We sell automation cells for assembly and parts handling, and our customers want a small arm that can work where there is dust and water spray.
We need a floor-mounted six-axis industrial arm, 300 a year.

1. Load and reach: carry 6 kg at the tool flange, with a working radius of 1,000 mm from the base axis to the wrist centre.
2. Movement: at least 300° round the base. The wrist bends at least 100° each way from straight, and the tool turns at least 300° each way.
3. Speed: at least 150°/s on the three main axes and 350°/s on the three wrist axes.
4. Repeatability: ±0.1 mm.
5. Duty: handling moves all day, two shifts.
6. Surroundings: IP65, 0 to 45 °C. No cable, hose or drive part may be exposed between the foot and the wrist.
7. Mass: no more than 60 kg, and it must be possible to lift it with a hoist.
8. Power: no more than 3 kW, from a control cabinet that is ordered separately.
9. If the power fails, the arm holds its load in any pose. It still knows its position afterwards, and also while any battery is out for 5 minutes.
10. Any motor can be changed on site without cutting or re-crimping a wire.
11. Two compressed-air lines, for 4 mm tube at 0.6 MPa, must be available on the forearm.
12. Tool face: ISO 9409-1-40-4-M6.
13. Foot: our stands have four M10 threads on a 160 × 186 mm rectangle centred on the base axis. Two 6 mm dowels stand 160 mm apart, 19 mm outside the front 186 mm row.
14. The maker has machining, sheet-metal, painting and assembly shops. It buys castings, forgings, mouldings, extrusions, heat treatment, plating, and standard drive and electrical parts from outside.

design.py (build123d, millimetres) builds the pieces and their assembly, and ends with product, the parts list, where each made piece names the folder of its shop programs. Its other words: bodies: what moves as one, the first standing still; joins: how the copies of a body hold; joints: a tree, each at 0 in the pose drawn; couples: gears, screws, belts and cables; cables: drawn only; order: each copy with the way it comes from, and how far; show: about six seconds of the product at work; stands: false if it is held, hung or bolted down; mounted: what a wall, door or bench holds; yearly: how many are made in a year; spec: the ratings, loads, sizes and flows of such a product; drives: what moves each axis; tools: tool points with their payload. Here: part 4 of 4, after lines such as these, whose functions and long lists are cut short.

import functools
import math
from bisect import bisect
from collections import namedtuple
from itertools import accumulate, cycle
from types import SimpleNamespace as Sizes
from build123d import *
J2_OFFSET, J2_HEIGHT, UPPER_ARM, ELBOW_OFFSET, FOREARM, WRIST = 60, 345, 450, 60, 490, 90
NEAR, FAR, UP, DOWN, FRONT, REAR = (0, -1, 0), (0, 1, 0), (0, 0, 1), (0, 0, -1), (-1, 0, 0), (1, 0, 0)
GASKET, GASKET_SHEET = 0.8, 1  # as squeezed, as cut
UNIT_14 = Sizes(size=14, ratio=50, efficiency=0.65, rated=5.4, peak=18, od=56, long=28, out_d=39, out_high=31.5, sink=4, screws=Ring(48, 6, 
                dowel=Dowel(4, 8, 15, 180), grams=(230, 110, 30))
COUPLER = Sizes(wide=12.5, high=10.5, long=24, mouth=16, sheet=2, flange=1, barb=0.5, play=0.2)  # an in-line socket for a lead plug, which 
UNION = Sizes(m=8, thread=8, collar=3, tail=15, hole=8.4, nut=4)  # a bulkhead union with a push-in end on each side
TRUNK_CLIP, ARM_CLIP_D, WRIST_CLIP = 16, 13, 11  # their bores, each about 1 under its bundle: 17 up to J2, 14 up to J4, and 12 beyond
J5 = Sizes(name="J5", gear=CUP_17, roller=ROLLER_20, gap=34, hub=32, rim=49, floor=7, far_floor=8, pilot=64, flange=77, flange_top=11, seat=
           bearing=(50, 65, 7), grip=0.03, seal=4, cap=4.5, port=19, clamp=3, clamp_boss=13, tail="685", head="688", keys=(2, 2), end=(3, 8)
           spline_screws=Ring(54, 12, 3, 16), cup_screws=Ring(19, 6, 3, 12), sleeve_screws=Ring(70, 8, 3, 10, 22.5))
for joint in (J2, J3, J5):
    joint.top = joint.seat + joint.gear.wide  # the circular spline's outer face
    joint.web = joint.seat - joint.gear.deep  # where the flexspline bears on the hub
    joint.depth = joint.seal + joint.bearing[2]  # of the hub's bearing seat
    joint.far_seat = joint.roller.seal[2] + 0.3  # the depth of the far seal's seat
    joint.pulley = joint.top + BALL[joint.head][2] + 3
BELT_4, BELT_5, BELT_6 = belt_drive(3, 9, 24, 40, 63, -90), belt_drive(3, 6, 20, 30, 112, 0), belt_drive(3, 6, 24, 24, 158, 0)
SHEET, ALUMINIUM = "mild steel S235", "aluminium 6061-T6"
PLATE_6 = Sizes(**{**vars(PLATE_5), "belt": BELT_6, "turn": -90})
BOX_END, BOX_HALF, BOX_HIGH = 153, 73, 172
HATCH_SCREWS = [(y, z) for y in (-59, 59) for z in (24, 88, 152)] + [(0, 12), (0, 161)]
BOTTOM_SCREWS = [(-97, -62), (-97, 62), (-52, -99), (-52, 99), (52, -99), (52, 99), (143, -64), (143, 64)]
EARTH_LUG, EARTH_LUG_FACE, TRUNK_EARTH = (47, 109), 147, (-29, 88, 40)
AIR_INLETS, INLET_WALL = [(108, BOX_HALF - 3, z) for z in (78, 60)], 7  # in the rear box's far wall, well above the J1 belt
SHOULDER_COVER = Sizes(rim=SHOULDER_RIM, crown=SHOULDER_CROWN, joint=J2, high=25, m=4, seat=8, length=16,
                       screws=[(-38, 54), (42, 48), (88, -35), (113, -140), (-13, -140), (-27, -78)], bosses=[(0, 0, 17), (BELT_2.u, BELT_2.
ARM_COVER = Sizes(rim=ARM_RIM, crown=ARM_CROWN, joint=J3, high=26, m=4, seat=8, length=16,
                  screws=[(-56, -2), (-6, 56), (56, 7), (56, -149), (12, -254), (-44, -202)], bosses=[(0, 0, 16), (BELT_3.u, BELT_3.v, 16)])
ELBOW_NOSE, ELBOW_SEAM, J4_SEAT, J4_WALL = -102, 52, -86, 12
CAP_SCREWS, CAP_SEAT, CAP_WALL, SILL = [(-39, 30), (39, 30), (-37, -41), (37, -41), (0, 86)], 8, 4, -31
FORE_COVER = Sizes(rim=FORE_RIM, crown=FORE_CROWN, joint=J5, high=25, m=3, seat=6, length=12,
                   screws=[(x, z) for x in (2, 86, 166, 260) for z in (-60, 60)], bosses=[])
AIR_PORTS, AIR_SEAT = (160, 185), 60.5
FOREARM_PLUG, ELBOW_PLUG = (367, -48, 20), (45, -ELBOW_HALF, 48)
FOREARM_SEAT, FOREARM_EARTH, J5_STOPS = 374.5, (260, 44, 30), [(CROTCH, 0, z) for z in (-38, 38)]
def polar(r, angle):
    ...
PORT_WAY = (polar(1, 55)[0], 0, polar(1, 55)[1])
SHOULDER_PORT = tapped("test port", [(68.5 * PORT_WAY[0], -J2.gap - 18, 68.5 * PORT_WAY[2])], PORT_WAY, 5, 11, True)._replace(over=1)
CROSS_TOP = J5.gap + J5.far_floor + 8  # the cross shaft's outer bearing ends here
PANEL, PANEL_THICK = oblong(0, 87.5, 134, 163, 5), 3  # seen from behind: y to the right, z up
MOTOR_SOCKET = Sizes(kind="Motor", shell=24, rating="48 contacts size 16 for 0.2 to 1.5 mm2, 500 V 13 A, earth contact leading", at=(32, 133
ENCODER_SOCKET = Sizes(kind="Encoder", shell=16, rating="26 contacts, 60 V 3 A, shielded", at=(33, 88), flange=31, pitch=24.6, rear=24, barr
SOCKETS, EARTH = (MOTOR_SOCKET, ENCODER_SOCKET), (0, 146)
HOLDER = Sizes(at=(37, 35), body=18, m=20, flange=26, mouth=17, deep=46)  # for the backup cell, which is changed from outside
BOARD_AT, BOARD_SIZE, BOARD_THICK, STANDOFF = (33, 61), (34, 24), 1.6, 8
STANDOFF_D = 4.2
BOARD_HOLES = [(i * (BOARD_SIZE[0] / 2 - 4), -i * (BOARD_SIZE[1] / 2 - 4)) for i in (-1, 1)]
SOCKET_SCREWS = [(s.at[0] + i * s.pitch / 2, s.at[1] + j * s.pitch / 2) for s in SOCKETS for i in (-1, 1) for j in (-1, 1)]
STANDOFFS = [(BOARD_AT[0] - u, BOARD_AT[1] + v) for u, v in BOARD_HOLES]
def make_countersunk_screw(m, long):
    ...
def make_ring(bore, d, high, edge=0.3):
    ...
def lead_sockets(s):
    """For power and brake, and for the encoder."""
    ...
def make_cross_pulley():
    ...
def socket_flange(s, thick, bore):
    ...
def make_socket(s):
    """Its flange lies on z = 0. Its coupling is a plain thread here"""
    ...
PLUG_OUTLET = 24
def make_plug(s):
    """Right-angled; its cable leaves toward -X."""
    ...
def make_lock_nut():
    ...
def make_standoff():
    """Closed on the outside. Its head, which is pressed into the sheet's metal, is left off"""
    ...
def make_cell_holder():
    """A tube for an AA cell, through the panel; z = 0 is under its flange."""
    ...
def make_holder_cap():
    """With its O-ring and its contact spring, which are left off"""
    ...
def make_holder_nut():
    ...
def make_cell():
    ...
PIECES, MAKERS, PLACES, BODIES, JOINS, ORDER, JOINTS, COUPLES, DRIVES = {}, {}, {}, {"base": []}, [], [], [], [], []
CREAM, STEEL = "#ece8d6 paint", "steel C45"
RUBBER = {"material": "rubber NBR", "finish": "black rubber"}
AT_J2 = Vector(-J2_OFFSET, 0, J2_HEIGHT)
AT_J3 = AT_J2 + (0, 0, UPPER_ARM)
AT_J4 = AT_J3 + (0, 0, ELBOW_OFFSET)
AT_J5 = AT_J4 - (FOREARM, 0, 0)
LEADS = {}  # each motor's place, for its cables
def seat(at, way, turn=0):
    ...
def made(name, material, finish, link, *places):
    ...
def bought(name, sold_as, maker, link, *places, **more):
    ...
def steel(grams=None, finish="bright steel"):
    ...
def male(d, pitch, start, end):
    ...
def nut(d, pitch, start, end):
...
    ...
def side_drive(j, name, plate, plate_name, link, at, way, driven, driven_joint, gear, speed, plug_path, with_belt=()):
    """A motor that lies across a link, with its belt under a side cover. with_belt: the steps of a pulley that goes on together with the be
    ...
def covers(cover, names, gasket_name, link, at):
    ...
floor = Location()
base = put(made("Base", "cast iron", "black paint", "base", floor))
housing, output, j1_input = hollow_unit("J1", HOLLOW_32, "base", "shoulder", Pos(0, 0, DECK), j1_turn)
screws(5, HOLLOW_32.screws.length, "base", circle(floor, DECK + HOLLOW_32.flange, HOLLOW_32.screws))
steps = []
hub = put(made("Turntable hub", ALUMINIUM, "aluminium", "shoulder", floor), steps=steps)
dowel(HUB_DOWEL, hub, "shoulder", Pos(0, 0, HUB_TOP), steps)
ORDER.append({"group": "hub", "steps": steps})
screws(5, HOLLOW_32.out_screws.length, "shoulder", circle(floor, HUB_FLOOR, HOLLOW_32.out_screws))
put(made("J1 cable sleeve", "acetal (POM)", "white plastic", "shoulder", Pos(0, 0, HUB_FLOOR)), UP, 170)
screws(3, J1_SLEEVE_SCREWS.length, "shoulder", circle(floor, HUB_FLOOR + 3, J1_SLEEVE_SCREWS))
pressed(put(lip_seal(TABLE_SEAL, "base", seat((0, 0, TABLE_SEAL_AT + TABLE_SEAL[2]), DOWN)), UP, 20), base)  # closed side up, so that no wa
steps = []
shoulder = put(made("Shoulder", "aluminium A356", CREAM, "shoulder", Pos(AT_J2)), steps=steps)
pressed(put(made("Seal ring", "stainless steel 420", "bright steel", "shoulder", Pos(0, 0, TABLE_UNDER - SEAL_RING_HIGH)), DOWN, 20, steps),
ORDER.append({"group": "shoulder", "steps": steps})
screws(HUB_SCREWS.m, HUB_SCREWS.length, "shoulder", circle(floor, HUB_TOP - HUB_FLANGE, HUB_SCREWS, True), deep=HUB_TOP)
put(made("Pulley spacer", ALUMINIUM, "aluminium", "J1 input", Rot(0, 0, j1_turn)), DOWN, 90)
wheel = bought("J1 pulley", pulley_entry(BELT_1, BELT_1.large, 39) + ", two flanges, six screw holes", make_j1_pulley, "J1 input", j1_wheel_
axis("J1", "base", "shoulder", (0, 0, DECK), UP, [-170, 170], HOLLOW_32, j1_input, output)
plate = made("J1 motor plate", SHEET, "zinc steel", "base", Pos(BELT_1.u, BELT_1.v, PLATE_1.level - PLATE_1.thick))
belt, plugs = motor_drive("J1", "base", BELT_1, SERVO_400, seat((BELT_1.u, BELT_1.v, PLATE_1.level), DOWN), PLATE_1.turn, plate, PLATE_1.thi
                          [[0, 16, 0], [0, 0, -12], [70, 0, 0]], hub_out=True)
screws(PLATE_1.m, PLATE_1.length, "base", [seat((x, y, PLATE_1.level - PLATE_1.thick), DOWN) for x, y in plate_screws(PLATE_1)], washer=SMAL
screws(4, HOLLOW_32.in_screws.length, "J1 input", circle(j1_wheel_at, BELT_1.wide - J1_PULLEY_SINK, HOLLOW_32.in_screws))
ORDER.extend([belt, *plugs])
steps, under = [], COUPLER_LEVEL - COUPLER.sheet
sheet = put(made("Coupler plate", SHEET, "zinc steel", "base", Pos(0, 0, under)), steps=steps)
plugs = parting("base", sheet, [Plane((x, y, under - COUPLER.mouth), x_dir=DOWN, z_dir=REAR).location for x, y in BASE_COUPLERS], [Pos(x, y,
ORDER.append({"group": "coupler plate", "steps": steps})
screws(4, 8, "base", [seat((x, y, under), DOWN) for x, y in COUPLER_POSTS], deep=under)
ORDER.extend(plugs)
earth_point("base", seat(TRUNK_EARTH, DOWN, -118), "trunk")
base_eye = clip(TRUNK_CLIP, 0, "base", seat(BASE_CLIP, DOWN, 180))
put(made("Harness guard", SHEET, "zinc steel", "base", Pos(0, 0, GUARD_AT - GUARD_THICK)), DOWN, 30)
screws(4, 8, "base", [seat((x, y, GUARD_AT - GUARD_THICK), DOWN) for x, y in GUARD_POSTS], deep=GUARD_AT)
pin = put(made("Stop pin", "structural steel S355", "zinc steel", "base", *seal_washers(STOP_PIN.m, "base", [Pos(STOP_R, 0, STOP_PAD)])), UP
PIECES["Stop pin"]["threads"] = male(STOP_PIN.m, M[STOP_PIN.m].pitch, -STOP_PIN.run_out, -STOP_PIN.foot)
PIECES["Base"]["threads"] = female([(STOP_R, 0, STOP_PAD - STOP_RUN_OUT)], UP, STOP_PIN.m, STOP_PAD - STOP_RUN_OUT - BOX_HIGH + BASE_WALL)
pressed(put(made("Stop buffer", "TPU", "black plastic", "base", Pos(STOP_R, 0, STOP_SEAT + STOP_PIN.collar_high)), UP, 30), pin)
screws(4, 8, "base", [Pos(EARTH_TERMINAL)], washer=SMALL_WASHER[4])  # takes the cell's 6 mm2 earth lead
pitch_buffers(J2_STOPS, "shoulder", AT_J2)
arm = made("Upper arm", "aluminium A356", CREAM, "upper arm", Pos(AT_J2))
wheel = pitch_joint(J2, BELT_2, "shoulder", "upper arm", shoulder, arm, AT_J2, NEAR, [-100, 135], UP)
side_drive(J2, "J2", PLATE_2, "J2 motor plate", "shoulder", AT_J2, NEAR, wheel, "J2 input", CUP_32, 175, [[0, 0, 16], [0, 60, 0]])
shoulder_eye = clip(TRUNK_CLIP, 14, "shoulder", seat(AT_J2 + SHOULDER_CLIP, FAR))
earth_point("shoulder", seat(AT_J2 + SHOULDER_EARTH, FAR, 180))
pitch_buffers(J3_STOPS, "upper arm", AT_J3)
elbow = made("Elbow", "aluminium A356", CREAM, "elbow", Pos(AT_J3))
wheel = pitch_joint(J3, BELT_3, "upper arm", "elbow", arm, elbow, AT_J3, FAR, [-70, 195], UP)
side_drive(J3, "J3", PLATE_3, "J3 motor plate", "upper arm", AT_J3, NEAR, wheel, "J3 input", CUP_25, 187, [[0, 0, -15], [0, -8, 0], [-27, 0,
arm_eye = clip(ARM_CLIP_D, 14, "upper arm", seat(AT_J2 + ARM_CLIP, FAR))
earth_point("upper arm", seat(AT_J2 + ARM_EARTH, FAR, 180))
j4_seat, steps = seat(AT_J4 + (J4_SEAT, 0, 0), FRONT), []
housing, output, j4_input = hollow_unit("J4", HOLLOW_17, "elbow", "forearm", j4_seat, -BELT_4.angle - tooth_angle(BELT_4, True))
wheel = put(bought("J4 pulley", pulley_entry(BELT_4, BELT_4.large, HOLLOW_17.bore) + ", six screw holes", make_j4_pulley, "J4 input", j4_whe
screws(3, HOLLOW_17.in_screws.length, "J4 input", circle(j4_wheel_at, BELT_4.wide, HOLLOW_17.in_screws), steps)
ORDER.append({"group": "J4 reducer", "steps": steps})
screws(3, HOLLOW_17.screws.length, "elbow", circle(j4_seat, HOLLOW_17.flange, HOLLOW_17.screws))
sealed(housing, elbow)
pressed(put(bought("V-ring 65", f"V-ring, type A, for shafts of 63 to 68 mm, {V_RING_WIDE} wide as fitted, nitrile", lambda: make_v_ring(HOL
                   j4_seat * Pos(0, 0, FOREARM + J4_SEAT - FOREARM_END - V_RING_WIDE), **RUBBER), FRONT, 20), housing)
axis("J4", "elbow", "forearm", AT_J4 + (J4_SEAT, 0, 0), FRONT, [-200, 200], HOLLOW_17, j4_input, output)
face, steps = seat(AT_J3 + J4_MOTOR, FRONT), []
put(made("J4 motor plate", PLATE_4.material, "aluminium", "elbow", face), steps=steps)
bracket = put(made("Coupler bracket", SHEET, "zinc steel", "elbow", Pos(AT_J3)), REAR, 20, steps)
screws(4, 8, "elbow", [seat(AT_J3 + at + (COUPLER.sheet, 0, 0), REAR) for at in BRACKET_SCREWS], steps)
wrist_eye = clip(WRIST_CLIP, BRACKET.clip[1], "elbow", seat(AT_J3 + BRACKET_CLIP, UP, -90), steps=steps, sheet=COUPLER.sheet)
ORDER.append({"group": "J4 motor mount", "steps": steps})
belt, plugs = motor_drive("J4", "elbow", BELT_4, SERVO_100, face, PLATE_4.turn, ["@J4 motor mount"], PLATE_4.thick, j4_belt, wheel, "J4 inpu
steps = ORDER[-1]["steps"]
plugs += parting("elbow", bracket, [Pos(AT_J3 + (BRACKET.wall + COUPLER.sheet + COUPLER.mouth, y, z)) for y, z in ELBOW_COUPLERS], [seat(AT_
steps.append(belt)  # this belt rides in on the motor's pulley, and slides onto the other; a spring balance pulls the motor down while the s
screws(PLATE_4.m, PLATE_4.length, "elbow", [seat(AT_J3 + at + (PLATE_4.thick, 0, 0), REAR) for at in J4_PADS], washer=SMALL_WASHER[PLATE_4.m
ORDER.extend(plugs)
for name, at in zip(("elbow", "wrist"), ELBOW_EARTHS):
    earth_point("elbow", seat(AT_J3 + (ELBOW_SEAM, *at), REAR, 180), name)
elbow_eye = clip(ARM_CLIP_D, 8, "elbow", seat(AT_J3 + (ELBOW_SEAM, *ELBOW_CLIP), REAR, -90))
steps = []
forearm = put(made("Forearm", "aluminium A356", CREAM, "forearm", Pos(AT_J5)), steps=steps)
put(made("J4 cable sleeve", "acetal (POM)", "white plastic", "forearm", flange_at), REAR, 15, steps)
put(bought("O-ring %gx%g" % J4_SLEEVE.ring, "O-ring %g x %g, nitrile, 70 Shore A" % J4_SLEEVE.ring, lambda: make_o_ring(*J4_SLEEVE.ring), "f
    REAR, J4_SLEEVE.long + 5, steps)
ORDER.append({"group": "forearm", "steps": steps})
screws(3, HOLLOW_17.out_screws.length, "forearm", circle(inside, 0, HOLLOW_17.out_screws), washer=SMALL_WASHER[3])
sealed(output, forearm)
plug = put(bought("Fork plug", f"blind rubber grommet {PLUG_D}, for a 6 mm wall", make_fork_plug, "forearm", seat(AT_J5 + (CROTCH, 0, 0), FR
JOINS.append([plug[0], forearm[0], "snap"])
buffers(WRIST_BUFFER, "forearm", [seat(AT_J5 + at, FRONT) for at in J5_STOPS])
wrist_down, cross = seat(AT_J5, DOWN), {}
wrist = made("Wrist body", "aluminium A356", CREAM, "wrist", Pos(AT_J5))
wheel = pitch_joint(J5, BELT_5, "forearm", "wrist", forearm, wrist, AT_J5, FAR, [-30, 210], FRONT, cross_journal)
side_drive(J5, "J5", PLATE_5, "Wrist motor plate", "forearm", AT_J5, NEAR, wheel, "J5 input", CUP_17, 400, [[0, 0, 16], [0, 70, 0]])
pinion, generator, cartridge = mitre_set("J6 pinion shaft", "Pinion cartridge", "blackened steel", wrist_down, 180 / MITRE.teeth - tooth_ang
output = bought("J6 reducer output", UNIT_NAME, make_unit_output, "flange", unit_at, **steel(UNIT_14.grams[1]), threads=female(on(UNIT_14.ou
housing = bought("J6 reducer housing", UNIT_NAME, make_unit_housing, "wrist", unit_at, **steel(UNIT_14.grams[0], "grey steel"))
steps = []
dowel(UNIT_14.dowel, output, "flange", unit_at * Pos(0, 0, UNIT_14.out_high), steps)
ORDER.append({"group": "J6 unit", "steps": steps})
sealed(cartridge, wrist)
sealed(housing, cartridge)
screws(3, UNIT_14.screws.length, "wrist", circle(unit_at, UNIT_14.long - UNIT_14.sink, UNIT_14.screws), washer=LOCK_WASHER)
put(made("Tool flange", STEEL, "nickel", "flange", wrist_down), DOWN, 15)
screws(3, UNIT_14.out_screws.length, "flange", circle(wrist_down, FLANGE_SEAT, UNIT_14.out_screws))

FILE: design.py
axis("J6", "wrist", "flange", AT_J5 - (0, 0, WRIST), DOWN, [-360, 360], UNIT_14, generator, output)
hinge("J6 cross", "wrist", "J6 cross", AT_J5 + (0, CROSS_TOP - 10, 0), FAR)
COUPLES.append({"follows": "J6 cross", "drive": "J6 input", "ratio": -1, "between": [cross["gear"][0], pinion[0]]})
cross_wheel_at = cross["place"] * Pos(0, 0, J5.gap + J5.pulley)
steps = []
wheel = put(bought("J6 pulley", pulley_entry(BELT_6, BELT_6.large, 6) + ", two flanges", make_cross_pulley, "J6 cross", cross_wheel_at, material="aluminium", finish="aluminium",
                   threads=female([(7, 0, -2)], REAR, 3, 4)), FAR, 25, steps)
set_screw(3, 4, "J6 cross", cross_wheel_at * seat((6.5, 0, -2), REAR), steps)
face = side_drive(J5, "J6", PLATE_6, "Wrist motor plate", "forearm", AT_J5, FAR, wheel, "J6 cross", UNIT_14, 600, [[0, 0, 16], [0, -70, 0]], steps)
DRIVES[-1]["with"] = "J5"
forearm_eye = clip(WRIST_CLIP, 14, "forearm", face * Pos(*PLATE_6.tail[0]) * Rot(180, 0, 0) * Rot(0, 0, -90), [[0, -5, 0], [0, 0, -22], [0, -80, 0]])
earth_point("forearm", seat(AT_J5 + FOREARM_EARTH, FAR, 180))

# ---------------------------------------------------------------- plates, board, plugs and covers
inlets = seal_washers(UNION.m, "base", [seat(at, FAR) for at in AIR_INLETS])
air_unions("base", inlets)
sealed(put(made("Bottom plate", SHEET, "black paint", "base", floor), DOWN, 30), base)
put(bought("Countersunk screw M4x10, thread lock", "ISO10642 M4x10", lambda: make_countersunk_screw(4, 10), "base", *[seat((x, y, 0), DOWN) for x, y in BOTTOM_SCREWS]), DOWN, 12)

steps, panel = [], seat((BOX_END + GASKET, 0, 0), REAR)
outside = lambda points, z=0: [panel * Pos(u, v, PANEL_THICK + z) for u, v in points]
plate = put(made("Connector plate", SHEET, "black paint", "base", panel), steps=steps)
for place in outside(STANDOFFS):
    post = bought("Board standoff", f"steel clinch standoff with a closed end, M3 x {STANDOFF}, barrel {STANDOFF_D}", make_standoff, "base", place * Rot(180, 0, 0), **steel(finish="zinc steel"), threads=female([(0, 0, STANDOFF)], UP, 3, 4))
    pressed(put(post, REAR, 10, steps), plate)
board_at = outside([BOARD_AT], -STANDOFF)[0] * Rot(0, 180, 0)
put(made("Encoder board", "FR4", "green", "base", board_at), FRONT, 10, steps)
screws(3, 5, "base", [board_at * Pos(u, v, BOARD_THICK) for u, v in BOARD_HOLES], steps)
for s in SOCKETS:
    put(bought(f"{s.kind} socket gasket", f"flange gasket for a circular connector, shell {s.shell}, nitrile", lambda s=s: socket_flange(s, GASKET_SHEET, s.rear + 0.4), "base",
               *outside([s.at], (GASKET - GASKET_SHEET) / 2), **RUBBER), REAR, 10, steps)
    put(bought(f"{s.kind} socket", f"circular panel connector, shell {s.shell}, keyed, {s.rating}, IP67", lambda s=s: make_socket(s), "base", *outside([s.at], GASKET),
               material="aluminium", finish="nickel", threads=male(s.barrel, 1, 8, 13)), REAR, 20, steps)
screws(3, 8, "base", seal_washers(3, "base", outside(SOCKET_SCREWS, GASKET + 3), steps), steps)
holder_at, PLASTIC = outside([HOLDER.at], GASKET)[0], dict(material="PA6", finish="black plastic")
put(bought("Holder gasket", f"flat gasket {HOLDER.m + 0.4} x {HOLDER.flange} x {GASKET_SHEET}, nitrile", lambda: make_ring(HOLDER.m + 0.4, HOLDER.flange, GASKET_SHEET, 0.1), "base",
           *outside([HOLDER.at], (GASKET - GASKET_SHEET) / 2), **RUBBER), REAR, 10, steps)
put(bought("Cell holder", "panel-mount battery holder 1 x AA, IP67, with lead and plug", make_cell_holder, "base", holder_at, **PLASTIC,
           threads=male(HOLDER.m, 1, 0, -10) + nut(HOLDER.mouth, 1, 2, 8)), REAR, HOLDER.deep + 10, steps)
put(bought("Holder nut", f"thin nut M{HOLDER.m}x1", make_holder_nut, "base", *outside([HOLDER.at], -PANEL_THICK - 3), **PLASTIC, threads=nut(HOLDER.m, 1, 0, 3)), FRONT, HOLDER.deep + 5, steps)
# The plate's earth stud is a screw that is tightened in the plate's own thread, head outside.
screws(4, 12, "base", seal_washers(4, "base", outside([EARTH]), steps), steps, kind="Earth screw")
plate_earth = outside([EARTH], -PANEL_THICK)[0] * Rot(0, 180, 0)
put(earth_tag("plate", "base", plate_earth), FRONT, 12, steps)
put(bought("Earth nut", "ISO10511 M4", make_lock_nut, "base", plate_earth * Pos(0, 0, 0.8)), FRONT, 12, steps)
earth_point("base", seat((EARTH_LUG_FACE, *EARTH_LUG), REAR, -90))
put(made("Connector gasket", "rubber NBR", "black rubber", "base", panel * Pos(0, 0, -(GASKET + GASKET_SHEET) / 2)), REAR, 10)
ORDER.append({"group": "connector plate", "steps": steps})
put(["@connector plate"], REAR, 60)
screws(4, 10, "base", seal_washers(4, "base", outside(HATCH_SCREWS)), kind="Cover screw")
put(bought("Encoder cell", "lithium thionyl chloride cell ER14505, 3.6 V 2.4 Ah, not rechargeable", make_cell, "base", holder_at * Pos(0, 0, -HOLDER.deep), material="steel", finish="purple plastic", grams=18), REAR, 60)
put(bought("Holder cap", "screw cap of the battery holder, with O-ring and contact", make_holder_cap, "base", holder_at, **PLASTIC, threads=male(HOLDER.mouth, 1, 3, 8)), REAR, 10)
for s in SOCKETS:
    put(bought(f"{s.kind} plug", f"circular cable plug with coupling nut, right-angled, shell {s.shell}, keyed, {s.rating}, IP67", lambda s=s: make_plug(s), "base", *outside([s.at], GASKET),
               material="aluminium", finish="black paint", threads=nut(s.barrel, 1, 8, 13)), REAR, 15)

outlets = seal_washers(UNION.m, "forearm", [Pos(AT_J5 + (x, 0, AIR_SEAT)) for x in AIR_PORTS])
air_unions("forearm", outlets)
set_screw(5, 5, "shoulder", Pos(AT_J2) * seat(SHOULDER_PORT.points[0], PORT_WAY), kind="Port plug")
set_screw(5, 5, "elbow", seat(AT_J3 + ELBOW_PLUG, NEAR), kind="Port plug")
set_screw(6, 5, "forearm", seat(AT_J5 + FOREARM_PLUG + (0, 0.8, 0), NEAR), kind="Port plug")
put(made("Cap gasket", "rubber NBR", "black rubber", "elbow", seat(AT_J3 + (ELBOW_SEAM + (GASKET - GASKET_SHEET) / 2, 0, 0), REAR)), REAR, 30)
put(made("Elbow cap", "aluminium A356", CREAM, "elbow", Pos(AT_J3 + (GASKET, 0, 0))), REAR, 30)
screws(4, 16, "elbow", seal_washers(4, "elbow", [seat(AT_J3 + (ELBOW_SEAM + GASKET + CAP_SEAT, y, z), REAR) for y, z in CAP_SCREWS]), kind="Cover screw")
covers(SHOULDER_COVER, ("Shoulder belt cover", "Shoulder cable cover"), "Shoulder gasket", "shoulder", AT_J2)
covers(ARM_COVER, ("Arm belt cover", "Arm cable cover"), "Arm gasket", "upper arm", AT_J3)
covers(FORE_COVER, ("Forearm near cover", "Forearm far cover"), "Forearm gasket", "forearm", AT_J5)


# ================================================================ the harness
# The trunk runs from the couplers in the base up through J1, round the J2 motor, in at J2, round the J3 motor, in at J3 and under the J4 motor to the couplers in the elbow.
# The wrist's harness runs on from those through J4. A clip grips the bundle at each end of every length that a joint twists, and a sleeve or liner lines each joint.
# Each lead is a loose bundle of greased, fine-stranded ETFE cores in an open braid, with no jacket, so that it bears a joint's twist; the bundle is laced at every branch.
# Its plugs pass one by one through the sleeves, the guard and the belts. The leads are round here, where the clips squeeze them together
def beside(eye, along):
    """A point on the line through a clip."""
    return tuple((eye * Pos(0, along, 0)).position)


def thickness(line):
    return 2.5 if "earth" in line else 5 if line in ("J2 Power", "J3 Power") else 4


def packed(bore, middle, ring, turn):
    """Where each line lies in a clip: some in the middle, the others round the lining."""
    slots, run = {line: polar(2.1 * (len(middle) > 1), 120 * k) for k, line in enumerate(middle)}, 0
    for line in ring:
        d = thickness(line)
        slots[line], run = polar((bore - d) / 2, turn + 360 * (run + d / 2) / sum(map(thickness, ring))), run + d
    return slots


ONWARD = ["air 1", "air 2", "J6 Power", "earth 1", "earth 2", "J6 Signal", "J5 Signal"]
LOWER = packed(TRUNK_CLIP, ["J4 Power", "J4 Signal", "J5 Power"], ["J2 Power", "J2 Signal", "J3 Power", "J3 Signal", *ONWARD], 0)
UPPER = packed(ARM_CLIP_D, ["J5 Power"], ["J4 Signal", "J4 Power", *ONWARD], 60)
OUTER = packed(WRIST_CLIP, ["earth 1"], ["J5 Signal", "air 2", "J6 Signal", "J6 Power", "air 1", "J5 Power"], -90)
FLAT = {line: (0.4 * u, 1.3 * v) for line, (u, v) in LOWER.items()}  # under the guard
TRUNK = [("base", (0, 79, 15), LOWER), ("base", beside(base_eye, 31), LOWER), ("base", beside(base_eye, -10), LOWER), ("base", (-50, 19, 11), FLAT), ("base", (0, 0, 11), FLAT),
         ("shoulder", (0, 0, 150), LOWER), ("shoulder", (0, 0, 188), LOWER), ("shoulder", (-43, -12, 196), LOWER), ("shoulder", (-43, 20, 236), LOWER),
         ("shoulder", beside(shoulder_eye, 37), LOWER), ("shoulder", beside(shoulder_eye, -12), LOWER), ("shoulder", (-60, 87, 347), LOWER),
         ("upper arm", (-60, 6, 347), LOWER), ("upper arm", (-58, 4, 480), LOWER), ("upper arm", (-88, 8, 590), UPPER), ("upper arm", beside(arm_eye, 48), UPPER), ("upper arm", beside(arm_eye, -14), UPPER),
         ("upper arm", (-60, 89, 797), UPPER), ("elbow", (-60, 33, 793), UPPER), ("elbow", (-50, 14, 770), UPPER), ("elbow", (-32, -19, 777), UPPER),
         ("elbow", beside(elbow_eye, -26), UPPER), ("elbow", beside(elbow_eye, 8), UPPER)]
PAST_SHOULDER_CLIP, IN_ARM, PAST_ARM_CLIP = 10, 13, 16  # corners of the trunk
WRIST_TRUNK = [("elbow", beside(wrist_eye, 11), OUTER), ("elbow", tuple(AT_J4 + (J4_SEAT, 0, 0)), OUTER), ("forearm", (-195, 0, 855), OUTER), ("forearm", (-225, 0, 855), OUTER),
               ("forearm", beside(forearm_eye, 24), OUTER), ("forearm", beside(forearm_eye, -9), OUTER)]


def strand(trunk, line, first=0, last=None):
    """One cable's way beside a trunk's middle, between two of its corners."""
    points = [Vector(p) for _, p, _ in trunk]
    ways = [(b - a).normalized() for a, b in zip(points, points[1:])]
    up, corners = Vector(UP), []
    for k, (link, _, slots) in enumerate(trunk[:last and last + 1]):
        before, after = ways[max(k - 1, 0)], ways[min(k, len(ways) - 1)]
        mitre, (u, v) = (before + after).normalized(), slots[line]
        off = up * u + before.cross(up) * v
        corners.append((link, points[k] + off - before * (off.dot(mitre) / before.dot(mitre))))
        up -= mitre * (2 * up.dot(mitre))
    return corners[first:]


def cable(d, finish, line, radius=None):
    """Straight runs joined by bends."""
    points, through = [Vector(p) for _, p in line], []
    ways = [(b - a).normalized() for a, b in zip(points, points[1:])]
    halves = [0, *(math.tan(math.radians(a.get_angle(b)) / 2) for a, b in zip(ways, ways[1:])), 0]
    room = [(b - a).length / max(p + q, 1e-6) for a, b, p, q in zip(points, points[1:], halves, halves[1:])]
    for k, (link, _) in enumerate(line):
        before, after = ways[max(k - 1, 0)], ways[min(k, len(ways) - 1)]
        if halves[k] < 0.01:
            marks = [(points[k], after)]
        else:
            r = min(radius or 3.5 * d, 0.98 * room[k - 1], 0.98 * room[k])
            middle = points[k] + (after - before).normalized() * r * (math.hypot(1, halves[k]) - 1)
            marks = [(points[k] - before * r * halves[k], before), (middle, (before + after).normalized()), (points[k] + after * r * halves[k], after)]
        through += [[link, [round(v, 2) for v in p], [round(v, 4) for v in way]] for p, way in marks]
    return {"d": d, "finish": finish, "through": through}


def lead(name, kind, straight):
    """The last run into a motor."""
    place, s, link = LEADS[name]
    return [(link, (place * lead_sockets(s)[kind == "Signal"] * Pos(far, 0, 0)).position) for far in (straight, 0)]


BACKUP_PLUG, CELL_PLUG = (5, 8), (-11.5, -7)

def harness():
    board = lambda at, high=6: (board_at * Pos(*at, high)).position
    middle = lambda s: outside([s.at], GASKET - 12)[0].position
    contact = lambda s, k: middle(s) + (0, *polar(s.rear / 4 + 1, 60 * k))
    along = lambda link, *points: [(link, p) for p in points]
    in_base = functools.partial(along, "base")
    in_elbow = lambda *points: along("elbow", *(AT_J3 + p for p in points))
    coupler_ends = lambda place: (place * Pos(-COUPLER.long, 0, 0), place)
    union_ends = lambda place: (place * Pos(0, 0, UNION.collar), place * Pos(0, 0, -UNION.tail))

    def tag(name, beyond=8):
        """The last run into an earth tag."""
        link, place = EARTHS[name]
        return [(link, (place * Pos(0, -11 - far, 0.8 + far / 4)).position) for far in (beyond, 0)]

    def from_base(line, end, last=None):
        """Down from a coupler or union in the base, and along the trunk."""
        way = strand(TRUNK, line, 1, last)
        return in_base(end, (end.X, end.Y, way[0][1].Z)) + way

    def out_of_clip(line, far):
        """Where it turns upward, beyond the clip on the elbow's sill."""
        end = strand(TRUNK, line)[-1][1]
        return end - AT_J3 + (0, far + 0.6 * (elbow_eye.position.Z - end.Z), 0)

    def riser(line, end):
        """From that clip up to a coupler or union in the elbow."""
        low, high = out_of_clip(line, 16.5), end - AT_J3
        return in_elbow(low, (low.X - 2, low.Y - 3, 28), (60, high.Y, high.Z), high)

    def onward(line, end):
        """From that coupler or union through J4."""
        return along("elbow", end, end - (6, 0, 0)) + strand(WRIST_TRUNK, line)

    power, signal = contact(MOTOR_SOCKET, 0), contact(ENCODER_SOCKET, 0)
    cables = [cable(5, "orange rubber", in_base(power, power - (16, 0, 0)) + lead("J1", "Power", 38)),
              cable(4, "green rubber", in_base(signal, (114, signal.Y, signal.Z), (112, 34, 130)) + lead("J1", "Signal", 22))]
    lower, upper = iter(PARTINGS["base"][0]), iter(PARTINGS["elbow"][0])
    for k, name in enumerate(("J2", "J3", "J4", "J5", "J6"), 1):
        for kind, socket, colour, s in zip(LEAD_KINDS, SOCKETS, ("orange rubber", "green rubber"), (-1, 1)):
            line, start, (top, plug), high = f"{name} {kind}", contact(socket, k), (end.position for end in coupler_ends(next(lower))), 80 - s + (2.5 - s) * k
            ways = [in_base(start, (116 + 4 * s, start.Y, start.Z), (94, 47 - 3 * s, high + 2 - 2 * s), (66, 58 - 2 * s, high), (top.X, top.Y, high), top)]
            if name == "J2":
                ways += [from_base(line, plug, PAST_SHOULDER_CLIP) + [("shoulder", (-37, 82 + 3 * s, 305 + 2 * s))] + lead(name, kind, 41)]
            elif name == "J3":
                ways += [from_base(line, plug, IN_ARM) + lead(name, kind, 24)]
            elif name == "J4":
                (_, bend), end = lead(name, kind, 14)
                ways += [from_base(line, plug) + in_elbow(out_of_clip(line, 18), (70, 32, bend.Z - AT_J3.Z)) + [("elbow", bend), end]]
            else:
                front, rear = (end.position for end in coupler_ends(next(upper)))
                via = (-380, 20, 890) if name == "J5" else (-336 + 6 * s, 16, 890)
                ways += [from_base(line, plug) + riser(line, rear), onward(line, front) + [("forearm", via)] + lead(name, kind, 17)]
            cables += [cable(thickness(line), colour, way) for way in ways]
    for line, *unions in zip(("air 1", "air 2"), inlets, PARTINGS["base"][1], PARTINGS["elbow"][1], outlets):
        (_, inlet), (top, under), (front, rear), (_, port) = ([end.position for end in union_ends(place)] for place in unions)
        ways = [in_base(inlet, inlet - (0, 17, 0), (80, 39, (inlet.Z + 78) / 2), (top.X, top.Y, 78), top), from_base(line, under) + riser(line, rear), onward(line, front) + along("forearm", port - (0, 0, 19), port)]
        cables += [cable(4, "blue plastic", way) for way in ways]
    signal, cell = middle(ENCODER_SOCKET), (holder_at * Pos(0, 0, -HOLDER.deep - 2)).position
    cables.append(cable(3, "grey rubber", in_base(board(BACKUP_PLUG), board(BACKUP_PLUG, 23), (124, signal.Y, signal.Z + 1), signal + (0, 0, 1))))
    cables.append(cable(2, "red plastic", in_base(cell, cell - (7, 0, 0), (cell.X - 7, cell.Y, board(CELL_PLUG).Z), board(CELL_PLUG, 24), board(CELL_PLUG))))
    power = middle(MOTOR_SOCKET)
    earths = [tag("base")[::-1] + in_base((130, 22, 114), (130, power.Y, power.Z), power),
              tag("base")[::-1] + in_base((150, 16, 108), (149.5, 0, 110)) + tag("plate"),
              tag("trunk")[::-1] + strand(TRUNK, "earth 1", 1, PAST_SHOULDER_CLIP) + along("shoulder", (-48, 82, 296), (-68, 84, 296), (-70, 84, 246), (-72, 66, 246)) + tag("shoulder"),
              tag("shoulder")[::-1] + along("shoulder", (-66, 74, 238)) + strand(TRUNK, "earth 2", PAST_SHOULDER_CLIP - 1, PAST_ARM_CLIP)
              + along("upper arm", (-74, 88, 676), (-50, 88, 676), (-48, 88, 642), (-32, 72, 642)) + tag("upper arm"),
              tag("upper arm")[::-1] + along("upper arm", (-40, 80, 600)) + strand(TRUNK, "earth 1", PAST_ARM_CLIP - 1) + in_elbow(out_of_clip("earth 1", 16), (75, 34, -2), (55, 19, -2)) + tag("elbow"),
              tag("wrist")[::-1] + in_elbow((58, -22, 20), (54, -29, 62), (20, -29, 62), (10, -6, 62)) + strand(WRIST_TRUNK, "earth 1")[:-1]
              + along("forearm", beside(forearm_eye, -16), (-326, 23, 852), (-306, 30, 842), (-304, 54, 842), (-290, 52, 856)) + tag("forearm")]
    cables += [cable(2.5, "yellow plastic", line) for line in earths]
    for k, s in enumerate(SOCKETS):
        (y, z), x, d = s.at, BOX_END + 2 * GASKET + PANEL_THICK + PLUG_OUTLET, s.cable
        cables.append(cable(d, "#9a9a9a plastic", in_base((x, y - 30, z), (x, -86, z), (108 + 6 * k, -108, 46 - 12 * k), (64 + 12 * k, -134, d / 2), (20 + 16 * k, -152, d / 2)), 60))
    return cables


@functools.cache
def shape(name):
    return MAKERS[name]()


def placed(name):
    return [place * shape(name) for place in PLACES[name]]


if __name__ == "__main__":
    assembly = Compound(children=[
        *placed("Base"),  # Base
        *placed("J1 reducer housing"),  # J1 reducer housing
        *placed("J1 reducer output"),  # J1 reducer output
        *placed("J1 reducer input"),  # J1 reducer input
        *placed("Cap screw M5x20, thread lock"),  # Cap screw M5x20, thread lock
        *placed("Turntable hub"),  # Turntable hub
        *placed("Dowel 6x16"),  # Dowel 6x16
        *placed("Cap screw M5x16, thread lock"),  # Cap screw M5x16, thread lock
        *placed("J1 cable sleeve"),  # J1 cable sleeve
        *placed("Cap screw M3x10, thread lock"),  # Cap screw M3x10, thread lock
        *placed("Lip seal 180x200x8"),  # Lip seal 180x200x8
        *placed("Shoulder"),  # Shoulder
        *placed("Seal ring"),  # Seal ring
        *placed("Cap screw M6x20, thread lock"),  # Cap screw M6x20, thread lock
        *placed("Pulley spacer"),  # Pulley spacer
        *placed("J1 pulley"),  # J1 pulley
        *placed("J1 motor plate"),  # J1 motor plate
        *placed("Servo motor 400 W"),  # Servo motor 400 W
        *placed("Servo motor 400 W shaft"),  # Servo motor 400 W shaft
        *placed("Power lead plug"),  # Power lead plug
        *placed("Signal lead plug"),  # Signal lead plug
        *placed("Cap screw M5x12, thread lock"),  # Cap screw M5x12, thread lock
        *placed("Motor pulley 5M 24T 12 wide"),  # Motor pulley 5M 24T 12 wide
        *placed("Set screw M4x5, thread lock"),  # Set screw M4x5, thread lock
        *placed("J1 belt"),  # J1 belt
        *placed("Washer screw M5x16, 10 washer, thread lock"),  # Washer screw M5x16, 10 washer, thread lock
        *placed("Cap screw M4x55, thread lock"),  # Cap screw M4x55, thread lock
        *placed("Coupler plate"),  # Coupler plate
        *placed("Air union"),  # Air union
        *placed("Union nut"),  # Union nut
        *placed("Power lead coupler"),  # Power lead coupler
        *placed("Signal lead coupler"),  # Signal lead coupler
        *placed("Cap screw M4x8, thread lock"),  # Cap screw M4x8, thread lock
        *placed("Earth tag"),  # Earth tag
        *placed("Earth screw M4x6, thread lock"),  # Earth screw M4x6, thread lock
        *placed("Harness clip 16"),  # Harness clip 16
        *placed("Cap screw M4x6, thread lock"),  # Cap screw M4x6, thread lock
        *placed("Harness guard"),  # Harness guard
        *placed("Seal washer M16"),  # Seal washer M16
        *placed("Stop pin"),  # Stop pin
        *placed("Stop buffer"),  # Stop buffer
        *placed("Washer screw M4x8, 9 washer, thread lock"),  # Washer screw M4x8, 9 washer, thread lock
        *placed("Buffer 25x12"),  # Buffer 25x12
        *placed("Upper arm"),  # Upper arm
        *placed("J2 ball bearing inner ring"),  # J2 ball bearing inner ring
        *placed("J2 ball bearing outer ring"),  # J2 ball bearing outer ring
        *placed("Lip seal 90x115x7"),  # Lip seal 90x115x7
        *placed("Lip seal 55x72x7"),  # Lip seal 55x72x7
        *placed("Cable liner"),  # Cable liner
        *placed("Cable bush"),  # Cable bush
        *placed("Crossed roller 35 inner ring"),  # Crossed roller 35 inner ring
        *placed("Crossed roller 35 outer ring"),  # Crossed roller 35 outer ring
        *placed("Cap screw M4x20, thread lock"),  # Cap screw M4x20, thread lock
        *placed("Cap screw M4x30, thread lock"),  # Cap screw M4x30, thread lock
        *placed("J2 sleeve"),  # J2 sleeve
        *placed("J2 friction shim"),  # J2 friction shim
        *placed("J2 flexspline"),  # J2 flexspline
        *placed("J2 flexspline clamp"),  # J2 flexspline clamp
        *placed("Cap screw M8x20, thread lock"),  # Cap screw M8x20, thread lock
        *placed("J2 circular spline"),  # J2 circular spline
        *placed("J2 input shaft"),  # J2 input shaft
        *placed("Key 4x14"),  # Key 4x14
        *placed("J2 wave generator"),  # J2 wave generator
        *placed("Bearing 6801 inner ring"),  # Bearing 6801 inner ring
        *placed("Bearing 6801 outer ring"),  # Bearing 6801 outer ring
        *placed("Bearing 6901 inner ring"),  # Bearing 6901 inner ring
        *placed("Bearing 6901 outer ring"),  # Bearing 6901 outer ring
        *placed("Washer screw M5x12, 15 washer, thread lock"),  # Washer screw M5x12, 15 washer, thread lock
        *placed("Key 4x10"),  # Key 4x10
        *placed("J2 input cap"),  # J2 input cap
        *placed("Cap screw M5x30, thread lock"),  # Cap screw M5x30, thread lock
        *placed("Grease plug M4x4, thread lock"),  # Grease plug M4x4, thread lock
        *placed("J2 pulley"),  # J2 pulley
        *placed("J2 motor plate"),  # J2 motor plate
        *placed("Servo motor 600 W"),  # Servo motor 600 W
        *placed("Servo motor 600 W shaft"),  # Servo motor 600 W shaft
        *placed("Cap screw M5x14, thread lock"),  # Cap screw M5x14, thread lock
        *placed("Motor pulley 5M 20T 12 wide"),  # Motor pulley 5M 20T 12 wide
        *placed("J2 belt"),  # J2 belt
        *placed("Washer screw M5x18, 10 washer, thread lock"),  # Washer screw M5x18, 10 washer, thread lock
        *placed("Clip spacer 14"),  # Clip spacer 14
        *placed("Elbow"),  # Elbow
        *placed("J3 ball bearing inner ring"),  # J3 ball bearing inner ring
        *placed("J3 ball bearing outer ring"),  # J3 ball bearing outer ring
        *placed("Lip seal 70x86x5"),  # Lip seal 70x86x5
        *placed("J3 sleeve"),  # J3 sleeve
        *placed("Cap screw M4x12, thread lock"),  # Cap screw M4x12, thread lock
        *placed("J3 friction shim"),  # J3 friction shim
        *placed("J3 flexspline"),  # J3 flexspline
        *placed("J3 flexspline clamp"),  # J3 flexspline clamp
        *placed("Cap screw M6x16, thread lock"),  # Cap screw M6x16, thread lock
        *placed("J3 circular spline"),  # J3 circular spline
        *placed("J3 input shaft"),  # J3 input shaft
        *placed("Key 2x8"),  # Key 2x8
        *placed("J3 wave generator"),  # J3 wave generator
        *placed("Bearing 688 inner ring"),  # Bearing 688 inner ring
        *placed("Bearing 688 outer ring"),  # Bearing 688 outer ring
        *placed("Bearing 6900 inner ring"),  # Bearing 6900 inner ring
        *placed("Bearing 6900 outer ring"),  # Bearing 6900 outer ring
        *placed("Washer screw M5x8, 10 washer, thread lock"),  # Washer screw M5x8, 10 washer, thread lock
        *placed("Key 3x8"),  # Key 3x8
        *placed("J3 input cap"),  # J3 input cap
        *placed("J3 pulley"),  # J3 pulley
        *placed("Washer screw M4x10, 12 washer, thread lock"),  # Washer screw M4x10, 12 washer, thread lock
        *placed("J3 motor plate"),  # J3 motor plate
        *placed("Motor pulley 5M 20T 9 wide"),  # Motor pulley 5M 20T 9 wide
        *placed("J3 belt"),  # J3 belt
        *placed("Harness clip 13"),  # Harness clip 13
        *placed("J4 reducer housing"),  # J4 reducer housing
        *placed("J4 reducer output"),  # J4 reducer output
        *placed("J4 reducer input"),  # J4 reducer input
        *placed("J4 pulley"),  # J4 pulley
        *placed("Cap screw M3x14, thread lock"),  # Cap screw M3x14, thread lock
        *placed("Cap screw M3x16, thread lock"),  # Cap screw M3x16, thread lock
        *placed("V-ring 65"),  # V-ring 65
        *placed("J4 motor plate"),  # J4 motor plate
        *placed("Coupler bracket"),  # Coupler bracket
        *placed("Clip spacer 8"),  # Clip spacer 8
        *placed("Harness clip 11"),  # Harness clip 11
        *placed("Cap screw M4x18, thread lock"),  # Cap screw M4x18, thread lock
        *placed("Clip nut"),  # Clip nut
        *placed("Servo motor 100 W"),  # Servo motor 100 W
        *placed("Servo motor 100 W shaft"),  # Servo motor 100 W shaft
        *placed("Cap screw M4x10, thread lock"),  # Cap screw M4x10, thread lock
        *placed("Motor pulley 3M 24T 9 wide"),  # Motor pulley 3M 24T 9 wide
        *placed("J4 belt"),  # J4 belt
        *placed("Washer screw M4x14, 9 washer, thread lock"),  # Washer screw M4x14, 9 washer, thread lock
        *placed("Cap screw M4x14, thread lock"),  # Cap screw M4x14, thread lock
        *placed("Forearm"),  # Forearm
        *placed("J4 cable sleeve"),  # J4 cable sleeve
        *placed("O-ring 27x2.5"),  # O-ring 27x2.5
        *placed("Washer screw M3x14, 6 washer, thread lock"),  # Washer screw M3x14, 6 washer, thread lock
        *placed("Fork plug"),  # Fork plug
        *placed("Buffer 12x10"),  # Buffer 12x10
        *placed("Wrist body"),  # Wrist body
        *placed("J5 ball bearing inner ring"),  # J5 ball bearing inner ring
        *placed("J5 ball bearing outer ring"),  # J5 ball bearing outer ring
        *placed("Lip seal 50x65x4"),  # Lip seal 50x65x4
        *placed("Lip seal 35x47x5"),  # Lip seal 35x47x5
        *placed("Cross shaft cartridge"),  # Cross shaft cartridge
        *placed("J6 cross shaft"),  # J6 cross shaft
        *placed("Bearing 686 inner ring"),  # Bearing 686 inner ring
        *placed("Bearing 686 outer ring"),  # Bearing 686 outer ring
        *placed("Mitre gear"),  # Mitre gear
        *placed("Set screw M3x4, thread lock"),  # Set screw M3x4, thread lock
        *placed("Crossed roller 20 inner ring"),  # Crossed roller 20 inner ring
        *placed("Crossed roller 20 outer ring"),  # Crossed roller 20 outer ring
        *placed("Cap screw M3x25, thread lock"),  # Cap screw M3x25, thread lock
        *placed("J5 sleeve"),  # J5 sleeve
        *placed("J5 friction shim"),  # J5 friction shim
        *placed("J5 flexspline"),  # J5 flexspline
        *placed("J5 flexspline clamp"),  # J5 flexspline clamp
        *placed("Cap screw M3x12, thread lock"),  # Cap screw M3x12, thread lock
        *placed("J5 circular spline"),  # J5 circular spline
        *placed("J5 input shaft"),  # J5 input shaft
        *placed("J5 wave generator"),  # J5 wave generator
        *placed("Bearing 685 inner ring"),  # Bearing 685 inner ring
        *placed("Bearing 685 outer ring"),  # Bearing 685 outer ring
        *placed("Washer screw M3x5, 6 washer, thread lock"),  # Washer screw M3x5, 6 washer, thread lock
        *placed("Key 2x6"),  # Key 2x6
        *placed("J5 input cap"),  # J5 input cap
        *placed("J5 pulley"),  # J5 pulley
        *placed("Washer screw M3x8, 9 washer, thread lock"),  # Washer screw M3x8, 9 washer, thread lock
        *placed("Wrist motor plate"),  # Wrist motor plate
        *placed("Motor pulley 3M 20T 6 wide"),  # Motor pulley 3M 20T 6 wide
        *placed("J5 belt"),  # J5 belt
        *placed("Pinion cartridge"),  # Pinion cartridge
        *placed("J6 pinion shaft"),  # J6 pinion shaft
        *placed("J6 wave generator"),  # J6 wave generator
        *placed("J6 reducer output"),  # J6 reducer output
        *placed("J6 reducer housing"),  # J6 reducer housing
        *placed("Washer screw M3x35, 5.6 washer, thread lock"),  # Washer screw M3x35, 5.6 washer, thread lock
        *placed("Dowel 4x8"),  # Dowel 4x8
        *placed("Tool flange"),  # Tool flange
        *placed("J6 pulley"),  # J6 pulley
        *placed("Motor pulley 3M 24T 6 wide"),  # Motor pulley 3M 24T 6 wide
        *placed("J6 belt"),  # J6 belt
        *placed("Seal washer M8"),  # Seal washer M8
        *placed("Bottom plate"),  # Bottom plate
        *placed("Countersunk screw M4x10, thread lock"),  # Countersunk screw M4x10, thread lock
        *placed("Connector plate"),  # Connector plate
        *placed("Board standoff"),  # Board standoff
        *placed("Encoder board"),  # Encoder board
        *placed("Cap screw M3x5, thread lock"),  # Cap screw M3x5, thread lock
        *placed("Motor socket gasket"),  # Motor socket gasket
        *placed("Motor socket"),  # Motor socket
        *placed("Encoder socket gasket"),  # Encoder socket gasket
        *placed("Encoder socket"),  # Encoder socket
        *placed("Seal washer M3"),  # Seal washer M3
        *placed("Cap screw M3x8, thread lock"),  # Cap screw M3x8, thread lock
        *placed("Holder gasket"),  # Holder gasket
        *placed("Cell holder"),  # Cell holder
        *placed("Holder nut"),  # Holder nut
        *placed("Seal washer M4"),  # Seal washer M4
        *placed("Earth screw M4x12, thread lock"),  # Earth screw M4x12, thread lock
        *placed("Earth nut"),  # Earth nut
        *placed("Connector gasket"),  # Connector gasket
        *placed("Cover screw M4x10, thread lock"),  # Cover screw M4x10, thread lock
        *placed("Encoder cell"),  # Encoder cell
        *placed("Holder cap"),  # Holder cap
        *placed("Motor plug"),  # Motor plug
        *placed("Encoder plug"),  # Encoder plug
        *placed("Port plug M5x5, thread lock"),  # Port plug M5x5, thread lock
        *placed("Port plug M6x5, thread lock"),  # Port plug M6x5, thread lock
        *placed("Cap gasket"),  # Cap gasket
        *placed("Elbow cap"),  # Elbow cap
        *placed("Cover screw M4x16, thread lock"),  # Cover screw M4x16, thread lock
        *placed("Shoulder gasket"),  # Shoulder gasket
        *placed("Shoulder belt cover"),  # Shoulder belt cover
        *placed("Shoulder cable cover"),  # Shoulder cable cover
        *placed("Arm gasket"),  # Arm gasket
        *placed("Arm belt cover"),  # Arm belt cover
        *placed("Arm cable cover"),  # Arm cable cover
        *placed("Forearm gasket"),  # Forearm gasket
        *placed("Forearm near cover"),  # Forearm near cover
        *placed("Cover screw M3x12, thread lock"),  # Cover screw M3x12, thread lock
        *placed("Forearm far cover"),  # Forearm far cover
    ])

product = {
    "name": "Enclosed six-axis industrial robot arm, 6 kg",
    "yearly": 300,
    "pieces": PIECES,
    "bodies": BODIES,
    "joins": JOINS,
    "joints": JOINTS,
    "couples": COUPLES,
    "drives": DRIVES,
    "tools": [{"on": "Tool flange-1", "at": list(AT_J5 - (0, 0, WRIST)), "payload_kg": 6}],
    # The cabinet, which is left out, takes 220 V 3 kW and holds the six servo drives and the two-channel stop circuit, which cuts the drives and lets the brakes close.
    # Motor rail: 220 V three-phase from each drive, through the motor socket (13 A a contact; 37 of its 48 are used), one orange lead a motor, its couplers and its plug (8.5 A).
    #   Rated current, and the drive's limit, which gives the gear's peak torque: J1 2.8 and 7.0 A, J2 4.2 and 7.2 A, J3 2.8 and 5.5 A in cores of 0.75 mm2; J4 to J6 1.1 and 2.3 A in 0.34 mm2.
    # Brake rail: 24 V from the cabinet's six brake outputs, 0.3 A each, two more cores of 0.34 mm2 in the same orange leads.
    # Encoder rail: 5 V 0.2 A from each drive to its own encoder, with its own return and RS-485 pair, through the encoder socket and one green lead; the screens end on the socket's shell.
    # Backup rail: 3.6 V 0.3 mA from the cell, through the red lead and the board, whose diode and resistor bar charging and limit a short to 35 mA, then through the grey lead
    #   to a pair in each green one. The board's 0.22 F keeps the count for 8 minutes while the cell is changed.
    # Earth: one yellow 1.5 mm2 wire from the motor socket's leading contact to the base, one on to the connector plate, and from a second lug in the base from tag to tag to the forearm.
    #   A core in each orange lead earths its motor, through a contact of its own.
    # Air: two blue tubes, 0.6 MPa, from the rear box's far wall through the unions beside the couplers to the forearm.
    # The leads of J2 to J6 part at the couplers in the base, and those of J5 and J6 again in the elbow; so do the air tubes, and the earth wire at its tags.
    # The leads have slack for each joint's twist, for taking off the connector plate and for drawing out the J4 motor; they are drawn without it
    "cables": harness(),
    "order": ORDER,
    "show": [{"move": {"J1": 50, "J2": 45, "J3": -10, "J5": 55}, "seconds": 1.3},
             {"move": {"J6": 90}, "seconds": 0.5},
             {"move": {"J1": 0, "J2": -15, "J3": 25, "J4": 90, "J5": 40}, "seconds": 1.2},
             {"move": {"J1": -125, "J2": 35, "J3": 30, "J4": 0, "J5": 5, "J6": -180}, "seconds": 1.6},
             {"move": {"J1": 0, "J2": 0, "J3": 0, "J4": 0, "J5": 0, "J6": 0}, "seconds": 1.4}],
    "stands": False,
    "mounted": ["Base-1", "Bottom plate-1"],
    "spec": {"grams": 53000, "watts": 3000, "ip": 65, "celsius": [0, 45], "mates": [["Tool flange-1", "PCD 40"]]},
}
